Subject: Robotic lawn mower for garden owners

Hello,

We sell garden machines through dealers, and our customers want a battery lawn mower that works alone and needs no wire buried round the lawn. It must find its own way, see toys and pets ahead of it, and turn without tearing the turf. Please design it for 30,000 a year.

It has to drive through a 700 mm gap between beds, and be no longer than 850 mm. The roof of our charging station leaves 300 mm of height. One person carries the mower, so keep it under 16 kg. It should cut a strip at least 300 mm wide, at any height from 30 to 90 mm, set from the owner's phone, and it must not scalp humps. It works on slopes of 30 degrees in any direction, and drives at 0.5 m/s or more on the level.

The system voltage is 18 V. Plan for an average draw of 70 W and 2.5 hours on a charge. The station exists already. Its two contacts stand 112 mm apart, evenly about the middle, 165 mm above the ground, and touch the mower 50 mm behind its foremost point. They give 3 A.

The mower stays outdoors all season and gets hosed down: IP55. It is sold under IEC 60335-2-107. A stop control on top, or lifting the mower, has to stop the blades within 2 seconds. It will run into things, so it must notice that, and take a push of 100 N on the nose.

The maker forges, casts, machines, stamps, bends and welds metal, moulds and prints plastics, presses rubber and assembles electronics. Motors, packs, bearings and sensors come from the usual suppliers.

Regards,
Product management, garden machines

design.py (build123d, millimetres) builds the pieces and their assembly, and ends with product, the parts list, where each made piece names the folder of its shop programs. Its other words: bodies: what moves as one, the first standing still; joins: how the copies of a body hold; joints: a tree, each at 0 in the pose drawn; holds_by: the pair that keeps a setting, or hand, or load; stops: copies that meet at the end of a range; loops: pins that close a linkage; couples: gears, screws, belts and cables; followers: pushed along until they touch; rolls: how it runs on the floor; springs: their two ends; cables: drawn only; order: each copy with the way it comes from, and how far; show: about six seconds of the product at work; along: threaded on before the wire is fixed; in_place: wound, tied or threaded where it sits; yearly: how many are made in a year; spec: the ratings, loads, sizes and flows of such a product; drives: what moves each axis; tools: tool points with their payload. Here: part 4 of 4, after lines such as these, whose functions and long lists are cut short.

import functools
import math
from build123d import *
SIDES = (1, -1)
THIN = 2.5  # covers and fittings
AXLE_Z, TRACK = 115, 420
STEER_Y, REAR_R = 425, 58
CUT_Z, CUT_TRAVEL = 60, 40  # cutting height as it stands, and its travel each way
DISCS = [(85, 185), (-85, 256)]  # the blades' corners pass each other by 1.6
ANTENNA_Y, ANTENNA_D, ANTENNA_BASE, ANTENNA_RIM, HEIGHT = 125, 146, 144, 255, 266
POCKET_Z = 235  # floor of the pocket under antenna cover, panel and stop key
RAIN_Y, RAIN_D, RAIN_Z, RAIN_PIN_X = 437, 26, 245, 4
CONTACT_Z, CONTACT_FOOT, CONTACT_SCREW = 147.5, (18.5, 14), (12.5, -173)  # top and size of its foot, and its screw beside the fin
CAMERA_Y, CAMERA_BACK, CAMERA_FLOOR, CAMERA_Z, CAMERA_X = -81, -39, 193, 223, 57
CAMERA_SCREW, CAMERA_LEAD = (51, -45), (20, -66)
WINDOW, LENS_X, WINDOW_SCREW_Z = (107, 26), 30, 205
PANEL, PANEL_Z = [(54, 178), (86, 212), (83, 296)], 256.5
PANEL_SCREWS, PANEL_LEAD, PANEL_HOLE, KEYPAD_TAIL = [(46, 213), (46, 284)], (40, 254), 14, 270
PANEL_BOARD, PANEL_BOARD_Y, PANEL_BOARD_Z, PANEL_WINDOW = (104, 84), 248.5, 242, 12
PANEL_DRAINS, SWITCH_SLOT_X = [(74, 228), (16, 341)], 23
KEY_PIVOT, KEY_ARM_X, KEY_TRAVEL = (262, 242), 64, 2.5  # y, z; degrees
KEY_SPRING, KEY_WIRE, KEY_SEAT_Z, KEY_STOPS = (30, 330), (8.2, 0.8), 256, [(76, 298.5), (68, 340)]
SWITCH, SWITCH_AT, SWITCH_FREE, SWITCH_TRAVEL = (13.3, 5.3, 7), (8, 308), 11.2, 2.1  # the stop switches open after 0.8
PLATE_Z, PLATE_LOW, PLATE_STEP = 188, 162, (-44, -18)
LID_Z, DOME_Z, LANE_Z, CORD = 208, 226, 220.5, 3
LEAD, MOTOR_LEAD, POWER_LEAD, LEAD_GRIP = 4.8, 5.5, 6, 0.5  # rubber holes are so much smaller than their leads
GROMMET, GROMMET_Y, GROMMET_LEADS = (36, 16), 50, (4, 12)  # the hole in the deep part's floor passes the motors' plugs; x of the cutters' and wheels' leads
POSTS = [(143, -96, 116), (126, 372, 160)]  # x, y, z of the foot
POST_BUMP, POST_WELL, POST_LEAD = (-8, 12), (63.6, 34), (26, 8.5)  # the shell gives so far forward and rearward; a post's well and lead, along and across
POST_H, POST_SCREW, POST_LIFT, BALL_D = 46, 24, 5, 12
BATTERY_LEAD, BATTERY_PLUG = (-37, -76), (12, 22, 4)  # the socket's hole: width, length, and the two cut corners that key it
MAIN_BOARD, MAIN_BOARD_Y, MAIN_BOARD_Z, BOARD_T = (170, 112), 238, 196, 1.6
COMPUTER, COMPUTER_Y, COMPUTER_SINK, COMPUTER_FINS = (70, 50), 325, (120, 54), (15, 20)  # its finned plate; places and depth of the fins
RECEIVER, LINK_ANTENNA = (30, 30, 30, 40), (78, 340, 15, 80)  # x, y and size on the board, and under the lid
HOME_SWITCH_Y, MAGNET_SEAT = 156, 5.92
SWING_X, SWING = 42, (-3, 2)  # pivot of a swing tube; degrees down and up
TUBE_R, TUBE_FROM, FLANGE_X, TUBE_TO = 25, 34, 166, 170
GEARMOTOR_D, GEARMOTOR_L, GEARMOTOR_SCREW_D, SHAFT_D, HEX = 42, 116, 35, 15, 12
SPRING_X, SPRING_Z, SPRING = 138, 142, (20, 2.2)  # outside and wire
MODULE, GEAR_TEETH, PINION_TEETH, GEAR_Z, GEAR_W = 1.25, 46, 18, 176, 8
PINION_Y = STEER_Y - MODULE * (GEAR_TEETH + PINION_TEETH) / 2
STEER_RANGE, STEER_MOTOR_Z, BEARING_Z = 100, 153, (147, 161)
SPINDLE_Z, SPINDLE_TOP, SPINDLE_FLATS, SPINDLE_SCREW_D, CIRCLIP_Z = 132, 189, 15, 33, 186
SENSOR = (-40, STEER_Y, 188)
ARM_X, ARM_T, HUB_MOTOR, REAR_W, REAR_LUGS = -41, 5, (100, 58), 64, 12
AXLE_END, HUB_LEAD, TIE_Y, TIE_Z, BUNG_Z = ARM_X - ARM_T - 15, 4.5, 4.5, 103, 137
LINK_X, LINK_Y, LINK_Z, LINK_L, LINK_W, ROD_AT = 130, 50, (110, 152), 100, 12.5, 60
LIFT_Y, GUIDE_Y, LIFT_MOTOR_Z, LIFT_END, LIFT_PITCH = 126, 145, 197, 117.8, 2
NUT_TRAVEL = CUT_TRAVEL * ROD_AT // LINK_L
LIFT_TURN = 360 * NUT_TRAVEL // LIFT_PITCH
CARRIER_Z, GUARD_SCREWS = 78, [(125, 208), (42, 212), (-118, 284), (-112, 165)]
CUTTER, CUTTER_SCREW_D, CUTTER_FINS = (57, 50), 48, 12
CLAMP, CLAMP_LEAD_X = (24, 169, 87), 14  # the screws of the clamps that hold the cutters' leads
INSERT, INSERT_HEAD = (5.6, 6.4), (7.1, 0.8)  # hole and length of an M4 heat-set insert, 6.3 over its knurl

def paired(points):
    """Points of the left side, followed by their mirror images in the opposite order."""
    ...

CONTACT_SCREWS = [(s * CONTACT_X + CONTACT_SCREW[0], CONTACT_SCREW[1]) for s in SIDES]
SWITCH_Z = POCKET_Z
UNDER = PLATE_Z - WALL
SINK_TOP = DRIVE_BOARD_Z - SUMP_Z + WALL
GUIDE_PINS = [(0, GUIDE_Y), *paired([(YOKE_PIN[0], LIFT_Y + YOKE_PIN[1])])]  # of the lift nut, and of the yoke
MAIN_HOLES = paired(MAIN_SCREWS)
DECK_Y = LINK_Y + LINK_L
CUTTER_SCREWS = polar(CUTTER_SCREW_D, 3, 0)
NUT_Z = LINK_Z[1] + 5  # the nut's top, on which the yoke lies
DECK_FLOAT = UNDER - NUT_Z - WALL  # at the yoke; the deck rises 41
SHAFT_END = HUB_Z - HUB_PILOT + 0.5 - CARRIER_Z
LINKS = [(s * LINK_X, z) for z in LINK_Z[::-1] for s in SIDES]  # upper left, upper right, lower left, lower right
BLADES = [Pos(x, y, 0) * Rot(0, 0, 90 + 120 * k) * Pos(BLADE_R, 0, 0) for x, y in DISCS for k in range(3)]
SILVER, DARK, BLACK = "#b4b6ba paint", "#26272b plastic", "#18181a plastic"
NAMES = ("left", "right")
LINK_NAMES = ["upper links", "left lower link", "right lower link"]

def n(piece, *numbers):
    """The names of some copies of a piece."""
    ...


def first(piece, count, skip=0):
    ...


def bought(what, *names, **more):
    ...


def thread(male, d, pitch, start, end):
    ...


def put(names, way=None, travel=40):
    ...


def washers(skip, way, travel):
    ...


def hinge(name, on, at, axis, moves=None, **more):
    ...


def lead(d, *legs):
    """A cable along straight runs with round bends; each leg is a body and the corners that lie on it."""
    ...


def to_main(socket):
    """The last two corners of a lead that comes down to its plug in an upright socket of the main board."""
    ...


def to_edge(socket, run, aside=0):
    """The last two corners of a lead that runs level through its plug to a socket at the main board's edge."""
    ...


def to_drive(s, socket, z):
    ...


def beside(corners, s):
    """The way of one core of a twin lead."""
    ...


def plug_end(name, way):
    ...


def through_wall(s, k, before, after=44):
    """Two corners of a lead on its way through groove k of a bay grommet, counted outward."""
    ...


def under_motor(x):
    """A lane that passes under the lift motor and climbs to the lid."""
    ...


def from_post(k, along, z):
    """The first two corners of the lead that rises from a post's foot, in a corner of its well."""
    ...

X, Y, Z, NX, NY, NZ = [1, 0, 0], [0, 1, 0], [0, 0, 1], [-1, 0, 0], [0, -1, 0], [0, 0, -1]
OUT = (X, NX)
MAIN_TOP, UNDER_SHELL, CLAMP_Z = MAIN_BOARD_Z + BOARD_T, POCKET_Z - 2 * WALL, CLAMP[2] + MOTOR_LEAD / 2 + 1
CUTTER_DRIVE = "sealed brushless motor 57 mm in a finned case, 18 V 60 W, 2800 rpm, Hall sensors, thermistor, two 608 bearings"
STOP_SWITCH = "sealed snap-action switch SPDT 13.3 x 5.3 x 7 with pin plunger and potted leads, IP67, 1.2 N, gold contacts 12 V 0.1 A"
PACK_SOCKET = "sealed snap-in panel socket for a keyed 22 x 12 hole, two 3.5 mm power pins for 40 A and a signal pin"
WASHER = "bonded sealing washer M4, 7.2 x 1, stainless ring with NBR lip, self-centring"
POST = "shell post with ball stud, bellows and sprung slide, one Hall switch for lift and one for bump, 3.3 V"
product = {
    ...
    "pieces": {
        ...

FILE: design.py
        **bought(CUTTER_DRIVE, "Cutter motor", finish="aluminium", grams=360, threads=[thread(False, 4, 0.7, (x, y, 0), (x, y, 8)) for x, y in CUTTER_SCREWS]),
        **bought(CUTTER_DRIVE, "Cutter rotor", finish="steel", grams=130, threads=[thread(False, 4, 0.7, (0, 0, SHAFT_END), (0, 0, SHAFT_END + 11))]),
        **bought(POST, "Post base", finish=BLACK, material="acetal (POM)", grams=12),
        **bought(POST, "Post slider", finish="black rubber", material="acetal (POM)", grams=12), **bought(POST, "Post plunger", finish="steel", grams=14),
        **bought(STOP_SWITCH, "Stop switch", finish=BLACK, material="PBT-GF30", grams=0.7), **bought(STOP_SWITCH, "Switch plunger", finish="white plastic", grams=0.1),
        **bought("lithium-ion battery pack 5S4P 18 V 14 Ah, cells for 10 A, with 40 A protection board, fuse and thermistor", "Battery", finish="#1f4fa8 plastic", grams=1300),
        **bought("vision computer module 10 TOPS with Wi-Fi and camera socket, 5 V 6 W", "Vision computer", finish="green plastic", grams=35),
        **bought("RTK satellite receiver module with 868 MHz radio link and two coaxial sockets, 3.3 V 0.5 W", "RTK receiver", finish="tin", grams=9),
        **bought("868 MHz film antenna 80 x 15, self-adhesive, with coaxial lead", "Link antenna", finish=BLACK, material="PET", grams=1),
        **bought("Hall switch module 14 x 8 with lead, self-adhesive, 3.3 V", "Home switch", finish=BLACK, material="PA6", grams=1),
        **bought("active multi-band satellite patch antenna, 3.3 V", "Antenna", finish="#c9b98f plastic", grams=95),
        **bought("sealed stereo camera module with time-of-flight sensor, 5 V 2 W", "Camera", finish="#2c2c30 plastic", grams=80,
                 threads=[thread(False, 3, 0.5, (0, CAMERA_Y + 3.5, WINDOW_SCREW_Z), (0, CAMERA_Y + 12, WINDOW_SCREW_Z))]),
        **bought("cover glass 107 x 26 x 1.5, coated", "Camera glass", finish="clear", material="glass", grams=10),
        **bought("LED display module 58 x 20 with serial driver, 3.3 V", "Display", finish=BLACK, grams=12),
        **bought("membrane keypad with window and four keys, self-adhesive", "Keypad", finish="#101014 plastic", material="PET", grams=5),
        **bought("off-axis magnetic angle sensor module, 3.3 V", "Angle sensor", finish="green plastic", grams=3),
        **bought("ring magnet 44 x 32 x 2.5, bonded ferrite, two poles", "Ring magnet", finish="dark grey plastic", grams=7),
        **bought("silicone cord seal 3 mm, spliced ring", "Lid seal", finish="grey rubber", material="silicone", grams=10),
        **bought("vent membrane 12 mm on a self-adhesive polyester backing, IP67", "Lid vent", finish="white plastic", material="PET", grams=0.1),
        **bought("sealed in-line plug and socket, keyed, IP67, in a self-adhesive clip", "Harness plug", finish=BLACK, material="PA6", grams=12),
        **bought("sealed coaxial in-line plug and socket, 50 ohm, IP67, in a self-adhesive clip", "Antenna plug", finish=BLACK, material="PA6", grams=14),
        **bought("round in-line plug and socket 10 mm, nine pins, keyed, in a self-adhesive clip", "Hub motor plug", finish=BLACK, material="PA6", grams=8),
        **bought("junction and seal for a 14 mm hole, moulded onto the panel loom", "Panel grommet", finish="black rubber", material="TPE", grams=4),
        **bought("P-clip for a 5.5 mm cable, nylon", "Cable clamp", finish=BLACK, material="PA6", grams=0.5),
        **bought("thermal pad 25 x 22 x 1", "Thermal pad", finish="#7fa6d8 rubber", material="silicone", grams=1.5),
        **bought(PACK_SOCKET, "Battery socket", finish=BLACK, material="PA6", grams=3),
        **bought(PACK_SOCKET, "Socket pin", finish="tin", material="brass C360", grams=1.8),
        **bought(PACK_SOCKET, "Signal pin", finish="tin", material="brass C360", grams=0.15),
        **bought("cable seal for an 11 mm bore and a 4.5 mm cable", "Spindle bung", finish="grey rubber", material="silicone", grams=0.6),
        **bought("cable tie 2.5 x 100, weatherproof", "Cable tie", finish=BLACK, material="PA6", grams=0.3, flexible=True),
        **bought("shaft seal 15 x 24 x 5 NBR", "Wheel seal", finish="black rubber", material="rubber NBR", grams=3),
        **bought("shaft seal 20 x 37 x 5 NBR", "Spindle seal", finish="black rubber", material="rubber NBR", grams=6),
        **bought("shaft seal 10 x 18 x 5 NBR", "Lift seal", finish="black rubber", material="rubber NBR", grams=2),
        **bought(WASHER, "Sealing washer", finish="stainless steel", material="stainless steel 304", grams=0.15),
        **bought(WASHER, "Washer lip", finish="black rubber", material="rubber NBR", grams=0.02),
        **bought("plain bush 6 x 8 x 12, acetal", "Link bush", finish="white plastic", material="acetal (POM)", grams=0.4),
        **bought("circlip DIN 471 17 x 1", "Circlip", finish="blackened steel", material="spring steel", grams=1, flexible=True),
        **bought("blade shoulder screw M4, stainless", "Blade screw", finish="blackened steel", material="stainless steel 304", grams=2,
                 threads=[thread(True, 4, 0.7, (0, 0, 0), (0, 0, -5.5))]),
        **bought("BEARING 6003-2RS", "Bearing outer ring", "Bearing inner ring"), **bought("MAGNET 6x3", "Home magnet"),
        **bought("heat-set insert M4 x 6.4 with head, knurled brass, for a 5.6 hole", "Blade insert", finish="brass", material="brass C360", grams=0.9,
                 threads=[thread(False, 4, 0.7, (0, 0, 0), (0, 0, -INSERT[1]))]),
        **bought("ISO2338 6x75", "Guide pin", finish="stainless steel"), **bought("ISO2338 3x10", "Rain pin", finish="stainless steel"),
        **bought("DIN6799 5", "Pin clip", finish="stainless steel"), **bought("DIN6799 7", "Stop clip", finish="stainless steel"),
        **bought("large washer DIN 440 6.6 x 22 x 2", "Wheel washer", finish="stainless steel", material="stainless steel 304", grams=5.4),
        **bought("large washer ISO 7093 4.3 x 12 x 1", "Hub washer", finish="stainless steel", material="stainless steel 304", grams=0.8),
        **bought("ISO7380 M4x10", "Hub end screw", finish="stainless steel"), **bought("ISO7089 M10", "Axle washer", finish="stainless steel"),
        **bought("ISO7040 M10", "Axle nut", finish="stainless steel"),
        # the metric screws of wheels, motors, spindle, hubs, discs and blades carry a locking patch, which their names cannot say
        **bought("ISO4762 M6x16", "Wheel screw", finish="stainless steel"), **bought("ISO4762 M4x12", "Gearmotor screw", finish="stainless steel"),
        **bought("ISO10642 M4x10", "Spindle screw", finish="stainless steel"), **bought("ISO4026 M4x12", "Hub set screw", finish="stainless steel"),
        **bought("ISO7045 M4x10", "Cutter motor screw", "Disc screw", finish="stainless steel"),
        **bought("ISO7045 M3x8", "Drive board screw", "Computer screw", "Camera screw", finish="stainless steel"),
        **bought("TAPPING 3.9x13", "Lid screw", "Hatch screw", "Post screw", "Frame screw", "Axle cover screw", "Guard screw", "Skirt screw",
                 "Bumper screw", "Antenna screw", "Socket screw", finish="stainless steel"),
        **bought("TAPPING 3.9x16", "Housing screw", "Grip screw", finish="stainless steel"),
        **bought("TAPPING 2.9x9.5", "Main board screw", "Sensor screw", "Steering motor screw", "Lift motor screw", "Clamp screw", "Contact screw", "Sink screw",
                 finish="stainless steel"),
        **bought("TAPPING 2.9x13", "Pod screw", "Visor screw", finish="stainless steel"), **bought("TAPPING 2.9x19", "Panel screw", finish="stainless steel"),
    },
    "bodies": {
        "chassis": n("Chassis tub"),
        **{f"{side} swing": [f"{p}-{k + 1}" for p in ("Swing tube", "Tube cap", "Wheel gearmotor", "Wheel seal")]
           + [c for p in ("Sealing washer", "Washer lip", "Gearmotor screw") for c in first(p, 4, 4 * k)] for k, side in enumerate(NAMES)},
        **{f"{side} wheel": [f"{p}-{k + 1}" for p in ("Wheel", "Wheel hub", "Tyre", "Wheel cover", "Wheel shaft", "Wheel washer", "Wheel screw")]
           for k, side in enumerate(NAMES)},
        "steering": [f"{p}-1" for p in ("Spindle", "Wheel arm", "Steering gear", "Circlip", "Ring magnet", "Hub motor axle", "Axle washer",
                                        "Axle nut", "Spindle bung", "Cable tie")] + first("Spindle screw", 3) + first("Bearing inner ring", 2),
        "steering pinion": n("Steering pinion") + n("Steering shaft"),
        "rear wheel": n("Hub motor shell") + n("Rear tyre"),
        "lift screw": n("Lift screw") + n("Stop clip"),
        "lift nut": n("Lift nut") + n("Home magnet"),
        "lift yoke": n("Lift yoke"),
        "upper links": n("Deck link", 1, 2) + n("Link bush", 1, 2, 5, 6) + n("Lift rod"),
        **{f"{side} lower link": n("Deck link", k) + n("Link bush", k, k + 4) for k, side in enumerate(NAMES, 3)},
        "deck": n("Deck carrier") + n("Deck guard") + first("Link pin", 4, 4) + first("Pin clip", 4, 4)
        + [c for p, count in (("Guard screw", 4), ("Cutter motor", 2), ("Cutter motor screw", 6), ("Cable clamp", 2), ("Clamp screw", 2)) for c in first(p, count)],
        **{f"{side} disc": [f"{p}-{k + 1}" for p in ("Cutting disc", "Disc hub", "Cutter rotor", "Hub set screw", "Hub washer", "Hub end screw")]
           + [c for p in ("Disc screw", "Blade insert", "Blade screw") for c in first(p, 3, 3 * k)] for k, side in enumerate(NAMES)},
        **{f"blade {k}": n("Blade", k) for k in range(1, 7)},
        "post sliders": first("Post slider", 4),
        "shell": [f"{p}-1" for p in ("Top shell", "Rear skirt", "Grip cup", "Bumper", "Left nose strip", "Right nose strip", "Left vent insert",
                                     "Right vent insert", "Left contact bezel", "Right contact bezel",
                                     "Camera housing", "Camera", "Camera glass", "Glass tape", "Camera screw", "Visor", "Antenna", "Antenna cover", "Panel board",
                                     "Display", "Panel bezel", "Panel gasket", "Panel grommet", "Keypad", "Rain sensor")]
        + [c for p, count in (("Skirt screw", 6), ("Bumper screw", 6), ("Charging contact", 2), ("Contact screw", 2), ("Post socket", 4),
                              ("Post plunger", 4), ("Pod screw", 2), ("Visor screw", 2),
                              ("Antenna screw", 3), ("Panel screw", 4), ("Key spring", 2), ("Rain pin", 2), ("Stop switch", 2), ("Socket screw", 4))
                              for c in first(p, count)],
        "stop key": n("Stop key"),
        **{f"{side} switch": n("Switch plunger", k + 1) for k, side in enumerate(NAMES)},
    },
    "joins": [
        *([f"{p}-1", "Top shell-1", "glue"] for p in ("Left nose strip", "Right nose strip", "Left vent insert", "Right vent insert", "Left contact bezel",
                                                      "Right contact bezel", "Antenna", "Rain sensor", "Panel gasket")),
        ["Grip cup-1", "Rear skirt-1", "weld"], ["Keypad-1", "Panel bezel-1", "glue"],
        ["Glass tape-1", "Camera housing-1", "glue"], ["Camera glass-1", "Glass tape-1", "glue"],
        ["Display-1", "Panel board-1", "solder"], ["Panel grommet-1", "Top shell-1", "snap"], *([switch, "Top shell-1", "glue"] for switch in first("Stop switch", 2)),
        *([pin, "Rain sensor-1", "glue"] for pin in first("Rain pin", 2)),
        # each ball can swivel in its socket
        *([f"Post plunger-{k}", f"Post socket-{k}", "snap"] for k in range(1, 5)),
        *([half, "Chassis tub-1", "snap"] for half in first("Harness grommet", 2)),
        ["Battery socket-1", "Chassis tub-1", "snap"], ["Lid vent-1", "Lid-1", "glue"], ["Link antenna-1", "Lid-1", "glue"],
        *([part, "Chassis tub-1", "glue"] for part in first("Harness plug", 3) + n("Antenna plug") + n("Hub motor plug") + n("Home switch") + first("Guide pin", 3)),
        ["Battery pad-1", "Battery hatch-1", "glue"], ["Hatch gasket-1", "Battery hatch-1", "glue"], ["Steering gasket-1", "Steering housing-1", "glue"],
        ["RTK receiver-1", "Main board-1", "solder"], ["Sink gasket-3", "Computer sink-1", "glue"], ["Thermal pad-3", "Computer sink-1", "glue"],
        # the bearings' outer rings also lie against a shoulder, where spindle and circlip keep them
        *(join for k in (1, 2) for join in ([f"Tyre-{k}", f"Wheel-{k}", "overmould"], [f"Wheel cover-{k}", f"Wheel-{k}", "snap"],
                                            [f"Wheel-{k}", f"Wheel hub-{k}", "overmould"], ["Lift rod-1", f"Deck link-{k}", "press"],
                                            [f"Tube cap-{k}", f"Swing tube-{k}", "press"], [f"Wheel seal-{k}", f"Swing tube-{k}", "press"],
                                             [f"Sink gasket-{k}", f"Heat sink-{k}", "glue"], [f"Thermal pad-{k}", f"Heat sink-{k}", "glue"],
                                             [f"Bearing outer ring-{k}", "Steering housing-1", "press"], [f"Bearing inner ring-{k}", "Spindle-1", "press"])),
        ["Spindle seal-1", "Steering housing-1", "press"], ["Ring magnet-1", "Steering gear-1", "glue"], ["Steering pinion-1", "Steering shaft-1", "glue"],
        ["Rear tyre-1", "Hub motor shell-1", "glue"], ["Spindle bung-1", "Spindle-1", "press"], ["Cable tie-1", "Wheel arm-1", "tie"],
        ["Lift seal-1", "Chassis tub-1", "press"], ["Home magnet-1", "Lift nut-1", "press"],
        # the bushes are only a light push fit: the cheeks keep them in
        *([f"Link bush-{k + 1}", f"Deck link-{k % 4 + 1}", "press"] for k in range(8)),
        # the inserts are knurled and melted in
        *([f"Blade insert-{k + 1}", f"Cutting disc-{k // 3 + 1}", "press"] for k in range(6)),
    ],
    "joints": [
        *(hinge(f"{side} suspension", "chassis", (s * SWING_X, 0, AXLE_Z), [0, -s, 0], f"{side} swing", range=list(SWING), lifted=True) for s, side in zip(SIDES, NAMES)),
        *(hinge(f"{side} wheel", f"{side} swing", (s * TRACK / 2, 0, AXLE_Z), X) for s, side in zip(SIDES, NAMES)),
        hinge("steering", "chassis", (0, STEER_Y, BEARING_Z[1]), Z, range=[-STEER_RANGE, STEER_RANGE]),
        hinge("steering pinion", "chassis", (0, PINION_Y, GEAR_Z), Z),
        hinge("rear wheel", "steering", (0, STEER_Y, REAR_R), X),
        # the lift turns 12 times each way from a cutting height of 60; the controller counts from the home switch at the upper end
        hinge("deck lift", "chassis", (0, LIFT_Y, LIFT_MOTOR_Z), NZ, "lift screw", range=[-LIFT_TURN, LIFT_TURN]),
        {"name": "lift nut", "type": "slide", "on": "chassis", "moves": "lift nut", "at": [0, LIFT_Y, NUT_Z], "axis": Z, "range": [-NUT_TRAVEL, NUT_TRAVEL]},
        {"name": "deck float", "type": "slide", "on": "lift nut", "moves": "lift yoke", "at": [*GUIDE_PINS[1], LINK_Z[1]], "axis": Z, "range": [0, DECK_FLOAT],
         "holds_by": "load"},
        *(hinge(link, "chassis", (x, LINK_Y, z), X) for link, (x, z) in zip(LINK_NAMES, LINKS[1:])),
        hinge("deck", LINK_NAMES[0], (LINK_X, DECK_Y, LINK_Z[1]), X),
        *(hinge(f"{side} disc", "deck", (x, y, CARRIER_Z), Z) for (x, y), side in zip(DISCS, NAMES)),
        *(hinge(f"blade {k + 1}", f"{NAMES[k // 3]} disc", place.position + (0, 0, CUT_Z), Z, holds_by="load") for k, place in enumerate(BLADES)),
        {"name": "shell bump", "type": "slide", "on": "chassis", "moves": "post sliders", "at": list(POSTS[0]), "axis": Y, "range": list(POST_BUMP), "holds_by": "load"},
        {"name": "shell lift", "type": "slide", "on": "post sliders", "moves": "shell", "at": list(POSTS[0]), "axis": Z, "range": [0, POST_LIFT], "holds_by": "hand"},
        hinge("stop key", "shell", (KEY_ARM_X, *KEY_PIVOT), NX, range=[0, KEY_TRAVEL]),
        *({"name": f"{side} switch", "type": "slide", "on": "shell", "moves": f"{side} switch", "at": [x, y, SWITCH_Z], "axis": NZ, "range": [0, SWITCH_TRAVEL]}
          for side, (x, y) in zip(NAMES, paired([SWITCH_AT]))),
    ],
    "stops": [
        *({"joint": f"{side} suspension", "at": at, "between": [f"Swing tube-{k + 1}", other]} for k, side in enumerate(NAMES) for at,
          other in zip(SWING, (f"Guide frame-{k + 1}", "Chassis tub-1"))),
        *({"joint": "shell bump", "at": at, "between": ["Post slider-1", "Post base-1"]} for at in POST_BUMP),
        *({"joint": "shell lift", "at": at, "between": ["Post plunger-1", "Post slider-1"]} for at in (0, POST_LIFT)),
        {"joint": "lift nut", "at": -NUT_TRAVEL, "between": ["Lift nut-1", "Stop clip-1"]},
        {"joint": "deck float", "at": 0, "between": ["Lift yoke-1", "Lift nut-1"]},
        {"joint": "deck float", "at": DECK_FLOAT, "between": ["Lift yoke-1", "Chassis tub-1"]},
        {"joint": "stop key", "at": 0, "between": ["Stop key-1", "Panel bezel-1"]}, {"joint": "stop key", "at": KEY_TRAVEL, "between": ["Stop key-1", "Top shell-1"]},
        *({"joint": f"{side} switch", "at": at, "between": [f"Switch plunger-{k + 1}", f"Stop switch-{k + 1}"]}
          for k, side in enumerate(NAMES) for at in (0, SWITCH_TRAVEL)),
    ],
    "followers": [{"joint": f"{side} switch", "between": [f"Switch plunger-{k + 1}", "Stop key-1"], "toward": -1} for k, side in enumerate(NAMES)],
    "loops": [
        *({"between": [link, "deck"], "at": [x, DECK_Y, z], "axis": X} for link, (x, z) in zip(LINK_NAMES[1:], LINKS[2:])),
        {"between": ["lift yoke", "upper links"], "type": "slot", "at": [0, LINK_Y + ROD_AT, LINK_Z[1]], "axis": X, "along": Y},
    ],
    "couples": [
        {"follows": "steering pinion", "drive": "steering", "ratio": -GEAR_TEETH / PINION_TEETH, "between": ["Steering pinion-1", "Steering gear-1"]},
        {"follows": "lift nut", "drive": "deck lift", "ratio": LIFT_PITCH / 360, "between": ["Lift nut-1", "Lift screw-1"]},
    ],
    "springs": [
        *({"copy": f"Suspension spring-{k + 1}", "from": ["chassis", [s * SPRING_X, 0, UNDER]], "to": [f"{NAMES[k]} swing", [s * SPRING_X, 0, SPRING_Z]]} for k,
          s in enumerate(SIDES)),
        *({"copy": f"Key spring-{k + 1}", "from": ["shell", [x, y, POCKET_Z]], "to": ["stop key", [x, y, KEY_SEAT_Z]]} for k, (x, y) in enumerate(paired([KEY_SPRING]))),
    ],
    "rolls": {"along": NY, "wheels": [["left wheel", "Tyre-1"], ["right wheel", "Tyre-2"], ["rear wheel", "Rear tyre-1"]]},
    "drives": [
        *({"joint": f"{side} wheel", "by": [f"Wheel gearmotor-{k + 1}", f"Wheel shaft-{k + 1}"], "rated": 5, "peak": 8, "speed": 300} for k, side in enumerate(NAMES)),
        {"joint": "steering", "by": ["Steering gearmotor-1", "Steering shaft-1"], "rated": 2, "peak": 4, "speed": 90},
        {"joint": "rear wheel", "by": ["Hub motor axle-1", "Hub motor shell-1"], "rated": 3.5, "peak": 5, "speed": 600},
        {"joint": "deck lift", "by": ["Lift gearmotor-1", "Lift screw-1"], "rated": 0.25, "peak": 0.5, "speed": 600},  # 0.25 N m lifts 110 N at the deck, 5.5 mm a second
        *({"joint": f"{side} disc", "by": [f"Cutter motor-{k + 1}", f"Cutter rotor-{k + 1}"], "rated": 0.2, "peak": 0.4, "speed": 16800} for k, side in enumerate(NAMES)),
    ],
    "tools": [{"on": f"Cutting disc-{k + 1}", "at": [x, y, CUT_Z], "payload_kg": 0} for k, (x, y) in enumerate(DISCS)],
    # Rails: VBAT, 18 V (21 V full), from the pack through a 40 A socket, two 4 mm2 cores, an XT60 plug and a 1 milliohm shunt that the controller reads. From it:
    #   VCUT, 15.4 A peak, 20 A blade fuse: both cutters. VDRV, 17.8 A peak, 20 A blade fuse: wheels, steering and lift. Each is switched by its own transistors.
    #   VSYS, 3 A fuse: switched on by the power key or the dock, and held on by the controller. Switched off, the mower draws under 0.1 mA and no bridge has a supply.
    #     Pack and dock each feed VSYS through a diode, so the controller starts on the dock and charges a pack whose protection has cut off.
    #   5 V, 3 A from a step-down converter on VSYS: vision computer and camera. 3.3 V, 0.5 A from it: controller, receiver, sensors and panel.
    #   The nose contacts charge the pack with 3 A through a fuse, a transistor and a diode; the controller reads the dock's voltage, the current and the thermistor.
    # Wheel gearmotors (4.3 A peak, 0.5 mm2) and cutter motors (7.7 A, 0.75 mm2), with their Hall sensors: one MCT8316Z each on the drive board of their side,
    #   through the floor grommet. Each drive board has a power lead of four 1.5 mm2 cores, and a signal lead.
    # Hub motor (5.2 A): MCT8316Z on the main board, through the spindle. Steering and lift gearmotors (2 A) with their encoders: one DRV8871 each on the main board.
    # Angle sensor, home switch, computer and posts (lift and bump on separate cores): their own sockets on the main board. Camera: on the computer.
    #   Both antennas: coaxial leads to the receiver. Keypad, display and rain sensor: panel board, and on by the panel lead.
    # Stop key: it opens two sealed switches. One clears a latch on the main board, as a lifted post, a pulled panel lead or the controller (on tilt) also do;
    #   the other tells the controller. The cleared latch cuts VCUT and VDRV, and stays so until the controller sets it after a new start at the keypad.
    #   Resistors across VCUT then brake the discs with 6 A each, in 1.5 s; the wheel bridges keep 0.15 A through resistors, with which they short their motors.
    # The plugs on the boards' own sockets are not drawn; each lead runs straight through its plug's room to the socket
    "cables": [
        *(lead(MOTOR_LEAD, (f"{side} swing", (s * (FLANGE_X - GEARMOTOR_L), 0, AXLE_Z)),
               ("chassis", (s * 8, 0, AXLE_Z), (s * GROMMET_LEADS[1], GROMMET_Y, 111), (s * GROMMET_LEADS[1], GROMMET_Y, 177.5),
                *([(-42, 55, 177.5)] if s < 0 else []), *to_drive(s, "wheel", 177.5))) for s, side in zip(SIDES, NAMES)),
        # the cutters' leads are clamped on the carrier; their free length serves the deck's lowest place, and is too short to reach round the guard to a blade
        *(lead(MOTOR_LEAD, ("deck", (x - s * (CUTTER[0] / 2 - 1), y, CLAMP_Z), (s * CLAMP_LEAD_X, y + (6 if s > 0 else 0), CLAMP_Z), (s * CLAMP_LEAD_X, 152, CLAMP_Z)),
               ("chassis", (s * 17, 112, 108), (s * GROMMET_LEADS[0], GROMMET_Y, 96), (s * GROMMET_LEADS[0], GROMMET_Y, 184), *to_drive(s, "cutter", 184)))
          for s, (x, y) in zip(SIDES, DISCS)),
        lead(POWER_LEAD, ("chassis", *to_drive(1, "power", 187.5)[::-1], (40, 57, 187.5), (-31, 57, 188.5), (-31, 108, 200.5), *to_edge("left power", 20))),
        lead(POWER_LEAD, ("chassis", *to_drive(-1, "power", 200)[::-1], *to_edge("right power", 20))),
        lead(LEAD, ("chassis", *to_drive(1, "signals", 166)[::-1], (22.5, 68, 166), (22.5, 72, 199), *under_motor(22.5), *to_main("left drive"))),
        lead(LEAD, ("chassis", *to_drive(-1, "signals", 166)[::-1], (-52, 65, 166), (16, 68, 166), (16, 72, 199), *under_motor(16), *to_main("right drive"))),
        lead(3.5, ("chassis", (69, LIFT_Y - 2, 209.5), (82, LIFT_Y - 2, 209.5), (80, 165, LANE_Z), *to_main("lift"))),
        lead(2, ("chassis", (0, HOME_SWITCH_Y + 4, PLATE_Z + 2), (0, HOME_SWITCH_Y + 14, PLATE_Z + 2), (0, HOME_SWITCH_Y + 14, LANE_Z), *to_main("home"))),
        lead(3.5, ("chassis", (66, PINION_Y - 2, STEER_MOTOR_Z + 23.5), (66, PINION_Y - 2, LANE_Z), *to_main("steering"))),
        lead(3, ("chassis", (SENSOR[0] + 10, STEER_Y - 5, SENSOR[2] + 4), (SENSOR[0] + 10, 385, SENSOR[2] + 4), (-38, 345, LANE_Z), *to_main("angle"))),
        lead(3.5, ("chassis", (8, COMPUTER_Y - 22, UNDER + SINK_TOP + BOARD_T + 8), (8, COMPUTER_Y - 22, LANE_Z), *to_main("computer"))),
        lead(1.2, ("chassis", (LINK_ANTENNA[0], 304, DOME_Z - THIN - 1), (LINK_ANTENNA[0], 296, DOME_Z - THIN - 1), (72, 270, 212), (41.5, 270, 212), (41.5, 285, 212), (41.5, 285, MAIN_TOP + 8))),
        # the hub motor's slim plug passes the spindle's bore, with the bung already on its lead; one loose turn round the axis takes up the steering
        lead(HUB_LEAD, ("steering", (ARM_X + 2.4, STEER_Y, REAR_R + 8), (ARM_X + 2.4, STEER_Y, 122.3), (0, STEER_Y, 122.3), (0, STEER_Y, SPINDLE_TOP)),
             ("chassis", (0, STEER_Y, LANE_Z), (0, 388, LANE_Z), (34, 388, 217), (34, 446, 211), (-40, 446, 207), (-83, 434, 207), plug_end("hub motor", 1))),
        lead(HUB_LEAD, ("chassis", plug_end("hub motor", -1), (-83, 352, 207), *to_edge("hub motor", 14))),
        # from the pack's socket: thermistor, minus and plus
        lead(LEAD, ("chassis", (BATTERY_LEAD[0] - 5.5, BATTERY_LEAD[1] + 7, 167.5), (-67, BATTERY_LEAD[1] + 7, 167.5), (-67, -45, 167.5), (-65, -14, 196),
                    *through_wall(-1, 0, 14), (-52, 75, 199), (-52, 100, 200), (-52, 130, LANE_Z), *to_main("thermistor"))),
        *(lead(LEAD, ("chassis", (BATTERY_LEAD[0] - 5.5, BATTERY_LEAD[1] - 7 * k, 167.5), (-74 - 7 * k, BATTERY_LEAD[1] - 7 * k, 167.5), (-74 - 7 * k, -45, 167.5),
                      (-73 - 8 * k, -14, 196), *through_wall(-1, k + 1, 14), *to_edge("battery", 70, 3.6 - 7.2 * k))) for k in (0, 1)),
        lead(LEAD, ("chassis", *from_post(3, -1, 167), *from_post(0, -1, 167)[::-1])),
        lead(LEAD, ("chassis", *from_post(0, 1, 176), (88, -46, 176), (76, -18, 196), *through_wall(1, 2, 10), *under_motor(57.5), *to_main("front posts"))),
        lead(LEAD, ("chassis", *from_post(1, -1, 215), (116, 60, 213), (116, 4, 196), *through_wall(1, 4, 4), *under_motor(71.5), *to_main("left post"))),
        lead(LEAD, ("chassis", *from_post(2, -1, 215), (-116, 60, 213), (-116, 4, 196), *through_wall(-1, 4, 4), (-84, 100, 200), (-84, 130, LANE_Z), *to_main("right post"))),
        # from the sealed bay to the four in-line plugs; the antenna's lead is coaxial
        lead(LEAD, ("chassis", plug_end("charge", 1), (-92, -43, 172), (-89, -14, 196), *through_wall(-1, 3, 14), *to_edge("charge", 70))),
        lead(LEAD, ("chassis", plug_end("camera", 1), (86, -100, 172), (76, -45, 170), (67, -18, 196), *through_wall(1, 1, 10), *under_motor(50.5),
                    (50.5, 262, LANE_Z), (58, COMPUTER_Y - 12, 200), (35, COMPUTER_Y - 12, 200))),
        lead(LEAD, ("chassis", plug_end("antenna", 1), *through_wall(1, 0, -2), *under_motor(43.5), (41.5, 255, LANE_Z), (41.5, 255, MAIN_TOP + 8))),
        lead(LEAD, ("chassis", plug_end("panel", -1), *through_wall(1, 3, -9), *under_motor(64.5), *to_main("panel"))),
        # from these to the shell, in loops that let it be lifted 100 to reach the plugs
        *(lead(LEAD / 2, ("shell", (x, y + 7, CONTACT_Z - 1), (x, y + 17, 165), *([(x + 8, -147, 170), (30, -147, 170)] if s < 0 else [])),
               ("chassis", *beside([(x if s > 0 else 30, -130, 172), (-92, -130, 172)], s), plug_end("charge", -1))) for s, (x, y) in zip(SIDES, CONTACT_SCREWS)),
        lead(LEAD, ("shell", (*CAMERA_LEAD, CAMERA_Z - 12), (*CAMERA_LEAD, 172)), ("chassis", (-22, -66, 172), (-22, -100, 172), plug_end("camera", -1))),
        lead(LEAD, ("shell", (20, 101, 244), (36, 80, 228)), ("chassis", (22, 50, 216), (-20, 50, 216), (-42, 30, 214), (-42, -2, 200), plug_end("antenna", -1))),
        lead(LEAD, ("shell", (PANEL_LEAD[0] + 11, PANEL_LEAD[1], UNDER_SHELL), (102, PANEL_LEAD[1], UNDER_SHELL)),
             ("chassis", (104, 150, UNDER_SHELL), (158, 60, 200), (160, -9, 198), plug_end("panel", 1))),
        # the panel's loom: to the board, the stop switches and the rain sensor
        lead(2.6, ("shell", (*PANEL_LEAD, POCKET_Z + 2), (*PANEL_LEAD, PANEL_BOARD_Z + 3.8), (PANEL_LEAD[0], PANEL_LEAD[1] + 11, PANEL_BOARD_Z + 3.8))),
        *(lead(1.6, ("shell", (x + s * SWITCH[0] / 2, y, POCKET_Z + 2), (s * (SWITCH_SLOT_X - 4), y, POCKET_Z + 2), (s * (SWITCH_SLOT_X + 4), y, UNDER_SHELL),
                     (s * 36, y, UNDER_SHELL), *([(-36, 296, UNDER_SHELL), (33, 296, UNDER_SHELL)] if s < 0 else []), (34.5 + 1.5 * s, PANEL_LEAD[1] + 13, UNDER_SHELL)))
          for s, (x, y) in zip(SIDES, paired([SWITCH_AT]))),
        lead(3, ("shell", (0, RAIN_Y, RAIN_Z - 2.5), (0, RAIN_Y, UNDER_SHELL), (PANEL_LEAD[0], 346, UNDER_SHELL), (PANEL_LEAD[0], PANEL_LEAD[1] + 13, UNDER_SHELL))),
        # the keypad's tail is 90 long: it is plugged in with the bezel held above the board, and folds as the bezel comes down
        lead(0.4, ("shell", *((0, KEYPAD_TAIL + y, PANEL_Z - z) for y, z in ((0, 0.8), (0, 4), (19, 4), (19, 7.5), (-19, 7.5), (-19, 11.9), (7, 11.9))))),
    ],
    "order": [
        put(n("Chassis tub")),
        put(n("Lift seal") + n("Home switch"), Z, 90),
        put(first("Guide pin", 3), NZ, 110), put(n("Battery socket") + first("Socket pin", 2) + n("Signal pin"), NZ, 110),
        *(step for k, sink in enumerate(first("Heat sink", 2) + n("Computer sink"), 1) for step in (
            {"group": f"sink {k}", "steps": [put([sink]), put(n("Sink gasket", k) + n("Thermal pad", k), Z, 15)]}, put([f"@sink {k}"], NZ, 110))),
        put(first("Sink screw", 12), NZ, 110),
        *(put(n("Post base", k) + n("Post slider", k) + n("Post plunger", k), Z, 100) for k in range(1, 5)),
        put(first("Post screw", 8), Z, 100),
        put(n("Lift gearmotor") + n("Lift screw"), Z, 100),
        put(first("Lift motor screw", 3), Z),
        {"group": "deck", "steps": [
            put(n("Deck carrier")),
            *(put(n("Cutter motor", k) + n("Cutter rotor", k), Z, 100) for k in (1, 2)),
            put(first("Cutter motor screw", 6), NZ, 30), put(first("Cable clamp", 2), Z, 90), put(first("Clamp screw", 2), Z, 90),
            put(first("Disc hub", 2), NZ, 20), put(first("Hub washer", 2), NZ, 20), put(first("Hub end screw", 2), NZ, 20), put(first("Hub set screw", 2), X, 20),
            put(n("Deck guard"), NZ, 30), put(first("Guard screw", 4), NZ, 35)]},
        *({"group": f"link {k}", "steps": [put(n("Deck link", k)), put(n("Link bush", k, k + 4), X, 15)]} for k in range(1, 5)),
        {"group": "upper links", "steps": [put(n("Lift rod")), put(["@link 1"], X, 20), put(["@link 2"], NX, 20), put(n("Lift yoke"), Y, 30)]},
        put(["@upper links"], NZ, 100), put(["@link 3", "@link 4"], Y, 30),
        put(n("Link pin", 1, 3), X, 60), put(n("Link pin", 2, 4), NX, 60), put(first("Pin clip", 4), Y, 20),
        # the nut is run up its thread by the motor
        {"group": "lift nut", "steps": [put(n("Lift nut")), put(n("Home magnet"), Z, 10)]}, put(["@lift nut"], NZ, 80), put(n("Stop clip"), NX, 18),
        {"put": ["@deck"], "path": [[0, 40, 0], [0, 0, -100]]},
        put(n("Link pin", 5, 7), X, 60), put(n("Link pin", 6, 8), NX, 60), put(first("Pin clip", 4, 4), NY, 20),

        *({"group": f"swing {k}", "steps": [
            put(n("Swing tube", k)), put(n("Wheel gearmotor", k) + n("Wheel shaft", k), OUT[k % 2], 190),
            *washers(4 * k - 4, OUT[k - 1], 60), put(first("Gearmotor screw", 4, 4 * k - 4), OUT[k - 1], 60),
            put(n("Wheel seal", k), OUT[k - 1], 50), put(n("Tube cap", k), OUT[k % 2], 15)]} for k in (1, 2)),
        put(first("Suspension spring", 2), NZ, 100),
        put(["@swing 1", "@swing 2"], NZ, 100), *(put(n("Harness grommet", k), Z, 90) for k in (1, 2)),
        put(n("Axle cover") + first("Guide frame", 2), NZ, 100),
        put(first("Axle cover screw", 6) + first("Frame screw", 4), NZ, 110),
        {"group": "rear wheel", "steps": [put(n("Hub motor axle") + n("Hub motor shell")), put(n("Rear tyre"), X, 70)]},
        {"group": "wheel arm", "steps": [
            put(n("Wheel arm")), put(n("Spindle"), Z, 10), put(first("Spindle screw", 3), Z, 70)]},
        {"group": "steering", "steps": [
            put(n("Steering housing")), put(n("Steering gasket"), Z, 10),
            put(n("Bearing outer ring", 1) + n("Bearing inner ring", 1), NZ, 20), put(n("Spindle seal"), NZ, 10),
            # a tube through the empty upper seat backs the lower inner ring; the upper bearing is then pressed on both its rings, with the anvil under the bare arm
            put(["@wheel arm"], NZ, 60), put(n("Bearing outer ring", 2) + n("Bearing inner ring", 2), Z, 30),
            # the hub motor's plug goes up the open bore, and the bung follows on the lead
            put(n("Spindle bung"), NZ, 30),
            put(["@rear wheel"], X, 90), put(n("Axle washer"), NX, 20), put(n("Axle nut"), NX, 20), {"put": n("Cable tie"), "in_place": "tied"},
            put(n("Steering gearmotor") + n("Steering shaft"), Z), put(first("Steering motor screw", 3), Z, 50), put(n("Steering pinion"), Z, 20),
            put(n("Steering gear"), Z, 25), put(n("Circlip"), Z, 10), put(n("Ring magnet"), Z, 10), put(n("Angle sensor"), Z, 10), put(n("Sensor screw"), Z, 20)]},
        {"put": ["@steering"], "path": [[0, 0, -40], [0, 30, 0], [0, 0, -110]]},
        put(first("Housing screw", 4), NZ, 200),
        put(first("Drive board", 2), Z, 90), put(first("Drive board screw", 4), Z, 90),
        {"group": "main board", "steps": [put(n("Main board")), put(n("RTK receiver"), Z, 10)]},
        put(["@main board", *n("Vision computer")], Z), put(first("Main board screw", len(MAIN_HOLES)) + first("Computer screw", 2), Z),
        put(first("Harness plug", 3) + n("Antenna plug") + n("Hub motor plug") + first("Bay grommet", 2), Z, 60), put(first("Bay grommet", 2, 2), Z),
        {"group": "lid", "steps": [put(n("Lid")), put(n("Lid vent"), Z, 30), put(n("Lid seal") + n("Link antenna"), NZ, 30)]},
        put(["@lid"], Z), put(first("Lid screw", 14), Z),
        put(n("Battery"), NZ, 160),
        {"group": "hatch", "steps": [put(n("Battery hatch")), put(n("Hatch gasket") + n("Battery pad"), Z, 10)]},
        put(["@hatch"], NZ, 100), *washers(8, NZ, 100), put(first("Hatch screw", 4), NZ, 100),
        *(step for k in (1, 2) for step in (
            # the wheel is moulded onto its hub and the tyre onto the wheel, not pushed on
            {"group": f"wheel {k}", "steps": [put(n("Wheel hub", k)), put(n("Wheel", k), OUT[k - 1], 60), put(n("Tyre", k), OUT[k - 1], 60)]},
            put([f"@wheel {k}"], OUT[k - 1], 60),
            put(n("Wheel washer", k), OUT[k - 1], 25), put(n("Wheel screw", k), OUT[k - 1], 40), put(n("Wheel cover", k), OUT[k - 1], 20),
            {"group": f"disc {k}", "steps": [put(n("Cutting disc", k)), put(first("Blade insert", 3, 3 * k - 3), NZ, 10), put(first("Blade", 3, 3 * k - 3), NZ, 10),
                                             put(first("Blade screw", 3, 3 * k - 3), NZ, 10)]},
            put([f"@disc {k}"], NZ, 80), put(first("Disc screw", 3, 3 * k - 3), NZ, 80))),
        {"group": "camera", "steps": [put(n("Camera housing")), put(n("Camera"), NZ, 50), put(n("Camera screw") + n("Glass tape"), NY, 15),
                                      put(n("Camera glass"), NY, 15)]},
        {"group": "skirt", "steps": [put(n("Rear skirt")), put(n("Grip cup"), Y, 50)]},
        {"group": "panel board", "steps": [put(n("Panel board")), put(n("Display"), Z, 10)]},
        {"group": "bezel", "steps": [put(n("Panel bezel")), put(n("Keypad"), Z, 15)]},
        {"group": "rain sensor", "steps": [put(n("Rain sensor")), put(first("Rain pin", 2), Z, 15)]},
        {"group": "shell", "steps": [
            put(n("Top shell")),
            put(n("Left nose strip") + n("Right nose strip"), NY),
            put(n("Left vent insert") + n("Right vent insert") + n("Left contact bezel") + n("Right contact bezel") + first("Post socket", 4), NZ, 120),
            put(n("Panel grommet"), NZ, 120), put(n("Panel gasket"), Z), *(put(n("Stop switch", k) + n("Switch plunger", k), Z) for k in (1, 2)),
            put(first("Charging contact", 2), NZ, 70), put(first("Contact screw", 2) + first("Socket screw", 4), NZ, 120),
            put(["@camera", "@panel board", "@rain sensor", *n("Antenna"), *first("Key spring", 2)], Z, 70),
            put(n("Stop key"), Z), put(["@bezel"], Z), put(n("Visor"), Z, 70), put(n("Antenna cover"), Z),
            put(first("Pod screw", 2) + first("Visor screw", 2) + first("Antenna screw", 3) + first("Panel screw", 4), NZ, 140),
            put(n("Bumper") + ["@skirt"], NZ, 130), put(first("Bumper screw", 6) + first("Skirt screw", 6), NZ, 170)]},
        put(["@shell"], Z, 220),
        put(n("Grip bar"), Y, 80), put(first("Grip screw", 2), NZ, 200),
    ],
    "show": [
        {"move": {"deck lift": -LIFT_TURN, "deck float": 0}, "seconds": 1},
        {"move": {"roll": 300, "deck float": 0, "left disc": 1080, "right disc": -1080}, "seconds": 1, "steady": True},
        {"move": {"roll": 450, "deck float": 14, "left disc": 1620, "right disc": -1620}, "seconds": 0.5, "steady": True},
        {"move": {"roll": 600, "deck float": 0, "left disc": 2160, "right disc": -2160}, "seconds": 0.5, "steady": True},
        {"move": {"roll": 612, "shell bump": POST_BUMP[1], "deck float": 0, "left disc": 2430, "right disc": -2430}, "seconds": 0.25, "steady": True},
        {"move": {"roll": 520, "shell bump": 0, "deck float": 0, "left disc": 2700, "right disc": -2700}, "seconds": 0.25, "steady": True},
        {"move": {"steering": 90, "deck float": 0, "left disc": 3600, "right disc": -3600}, "seconds": 0.8, "steady": True},
        {"move": {"steering": 0, "deck lift": LIFT_TURN, "deck float": 0}, "seconds": 1.5},
        {"move": {"stop key": KEY_TRAVEL}, "seconds": 0.5},
    ],
    "spec": {"size": [515, 748, HEIGHT], "grams": 14100, "volts": 18, "watts": 70, "ip": 55, "run_hours": 2.5,
             "loads": [{"on": "Grip bar-1", "newtons": 140, "way": Z}, {"on": "Bumper-1", "newtons": 100, "way": Y}]},
}
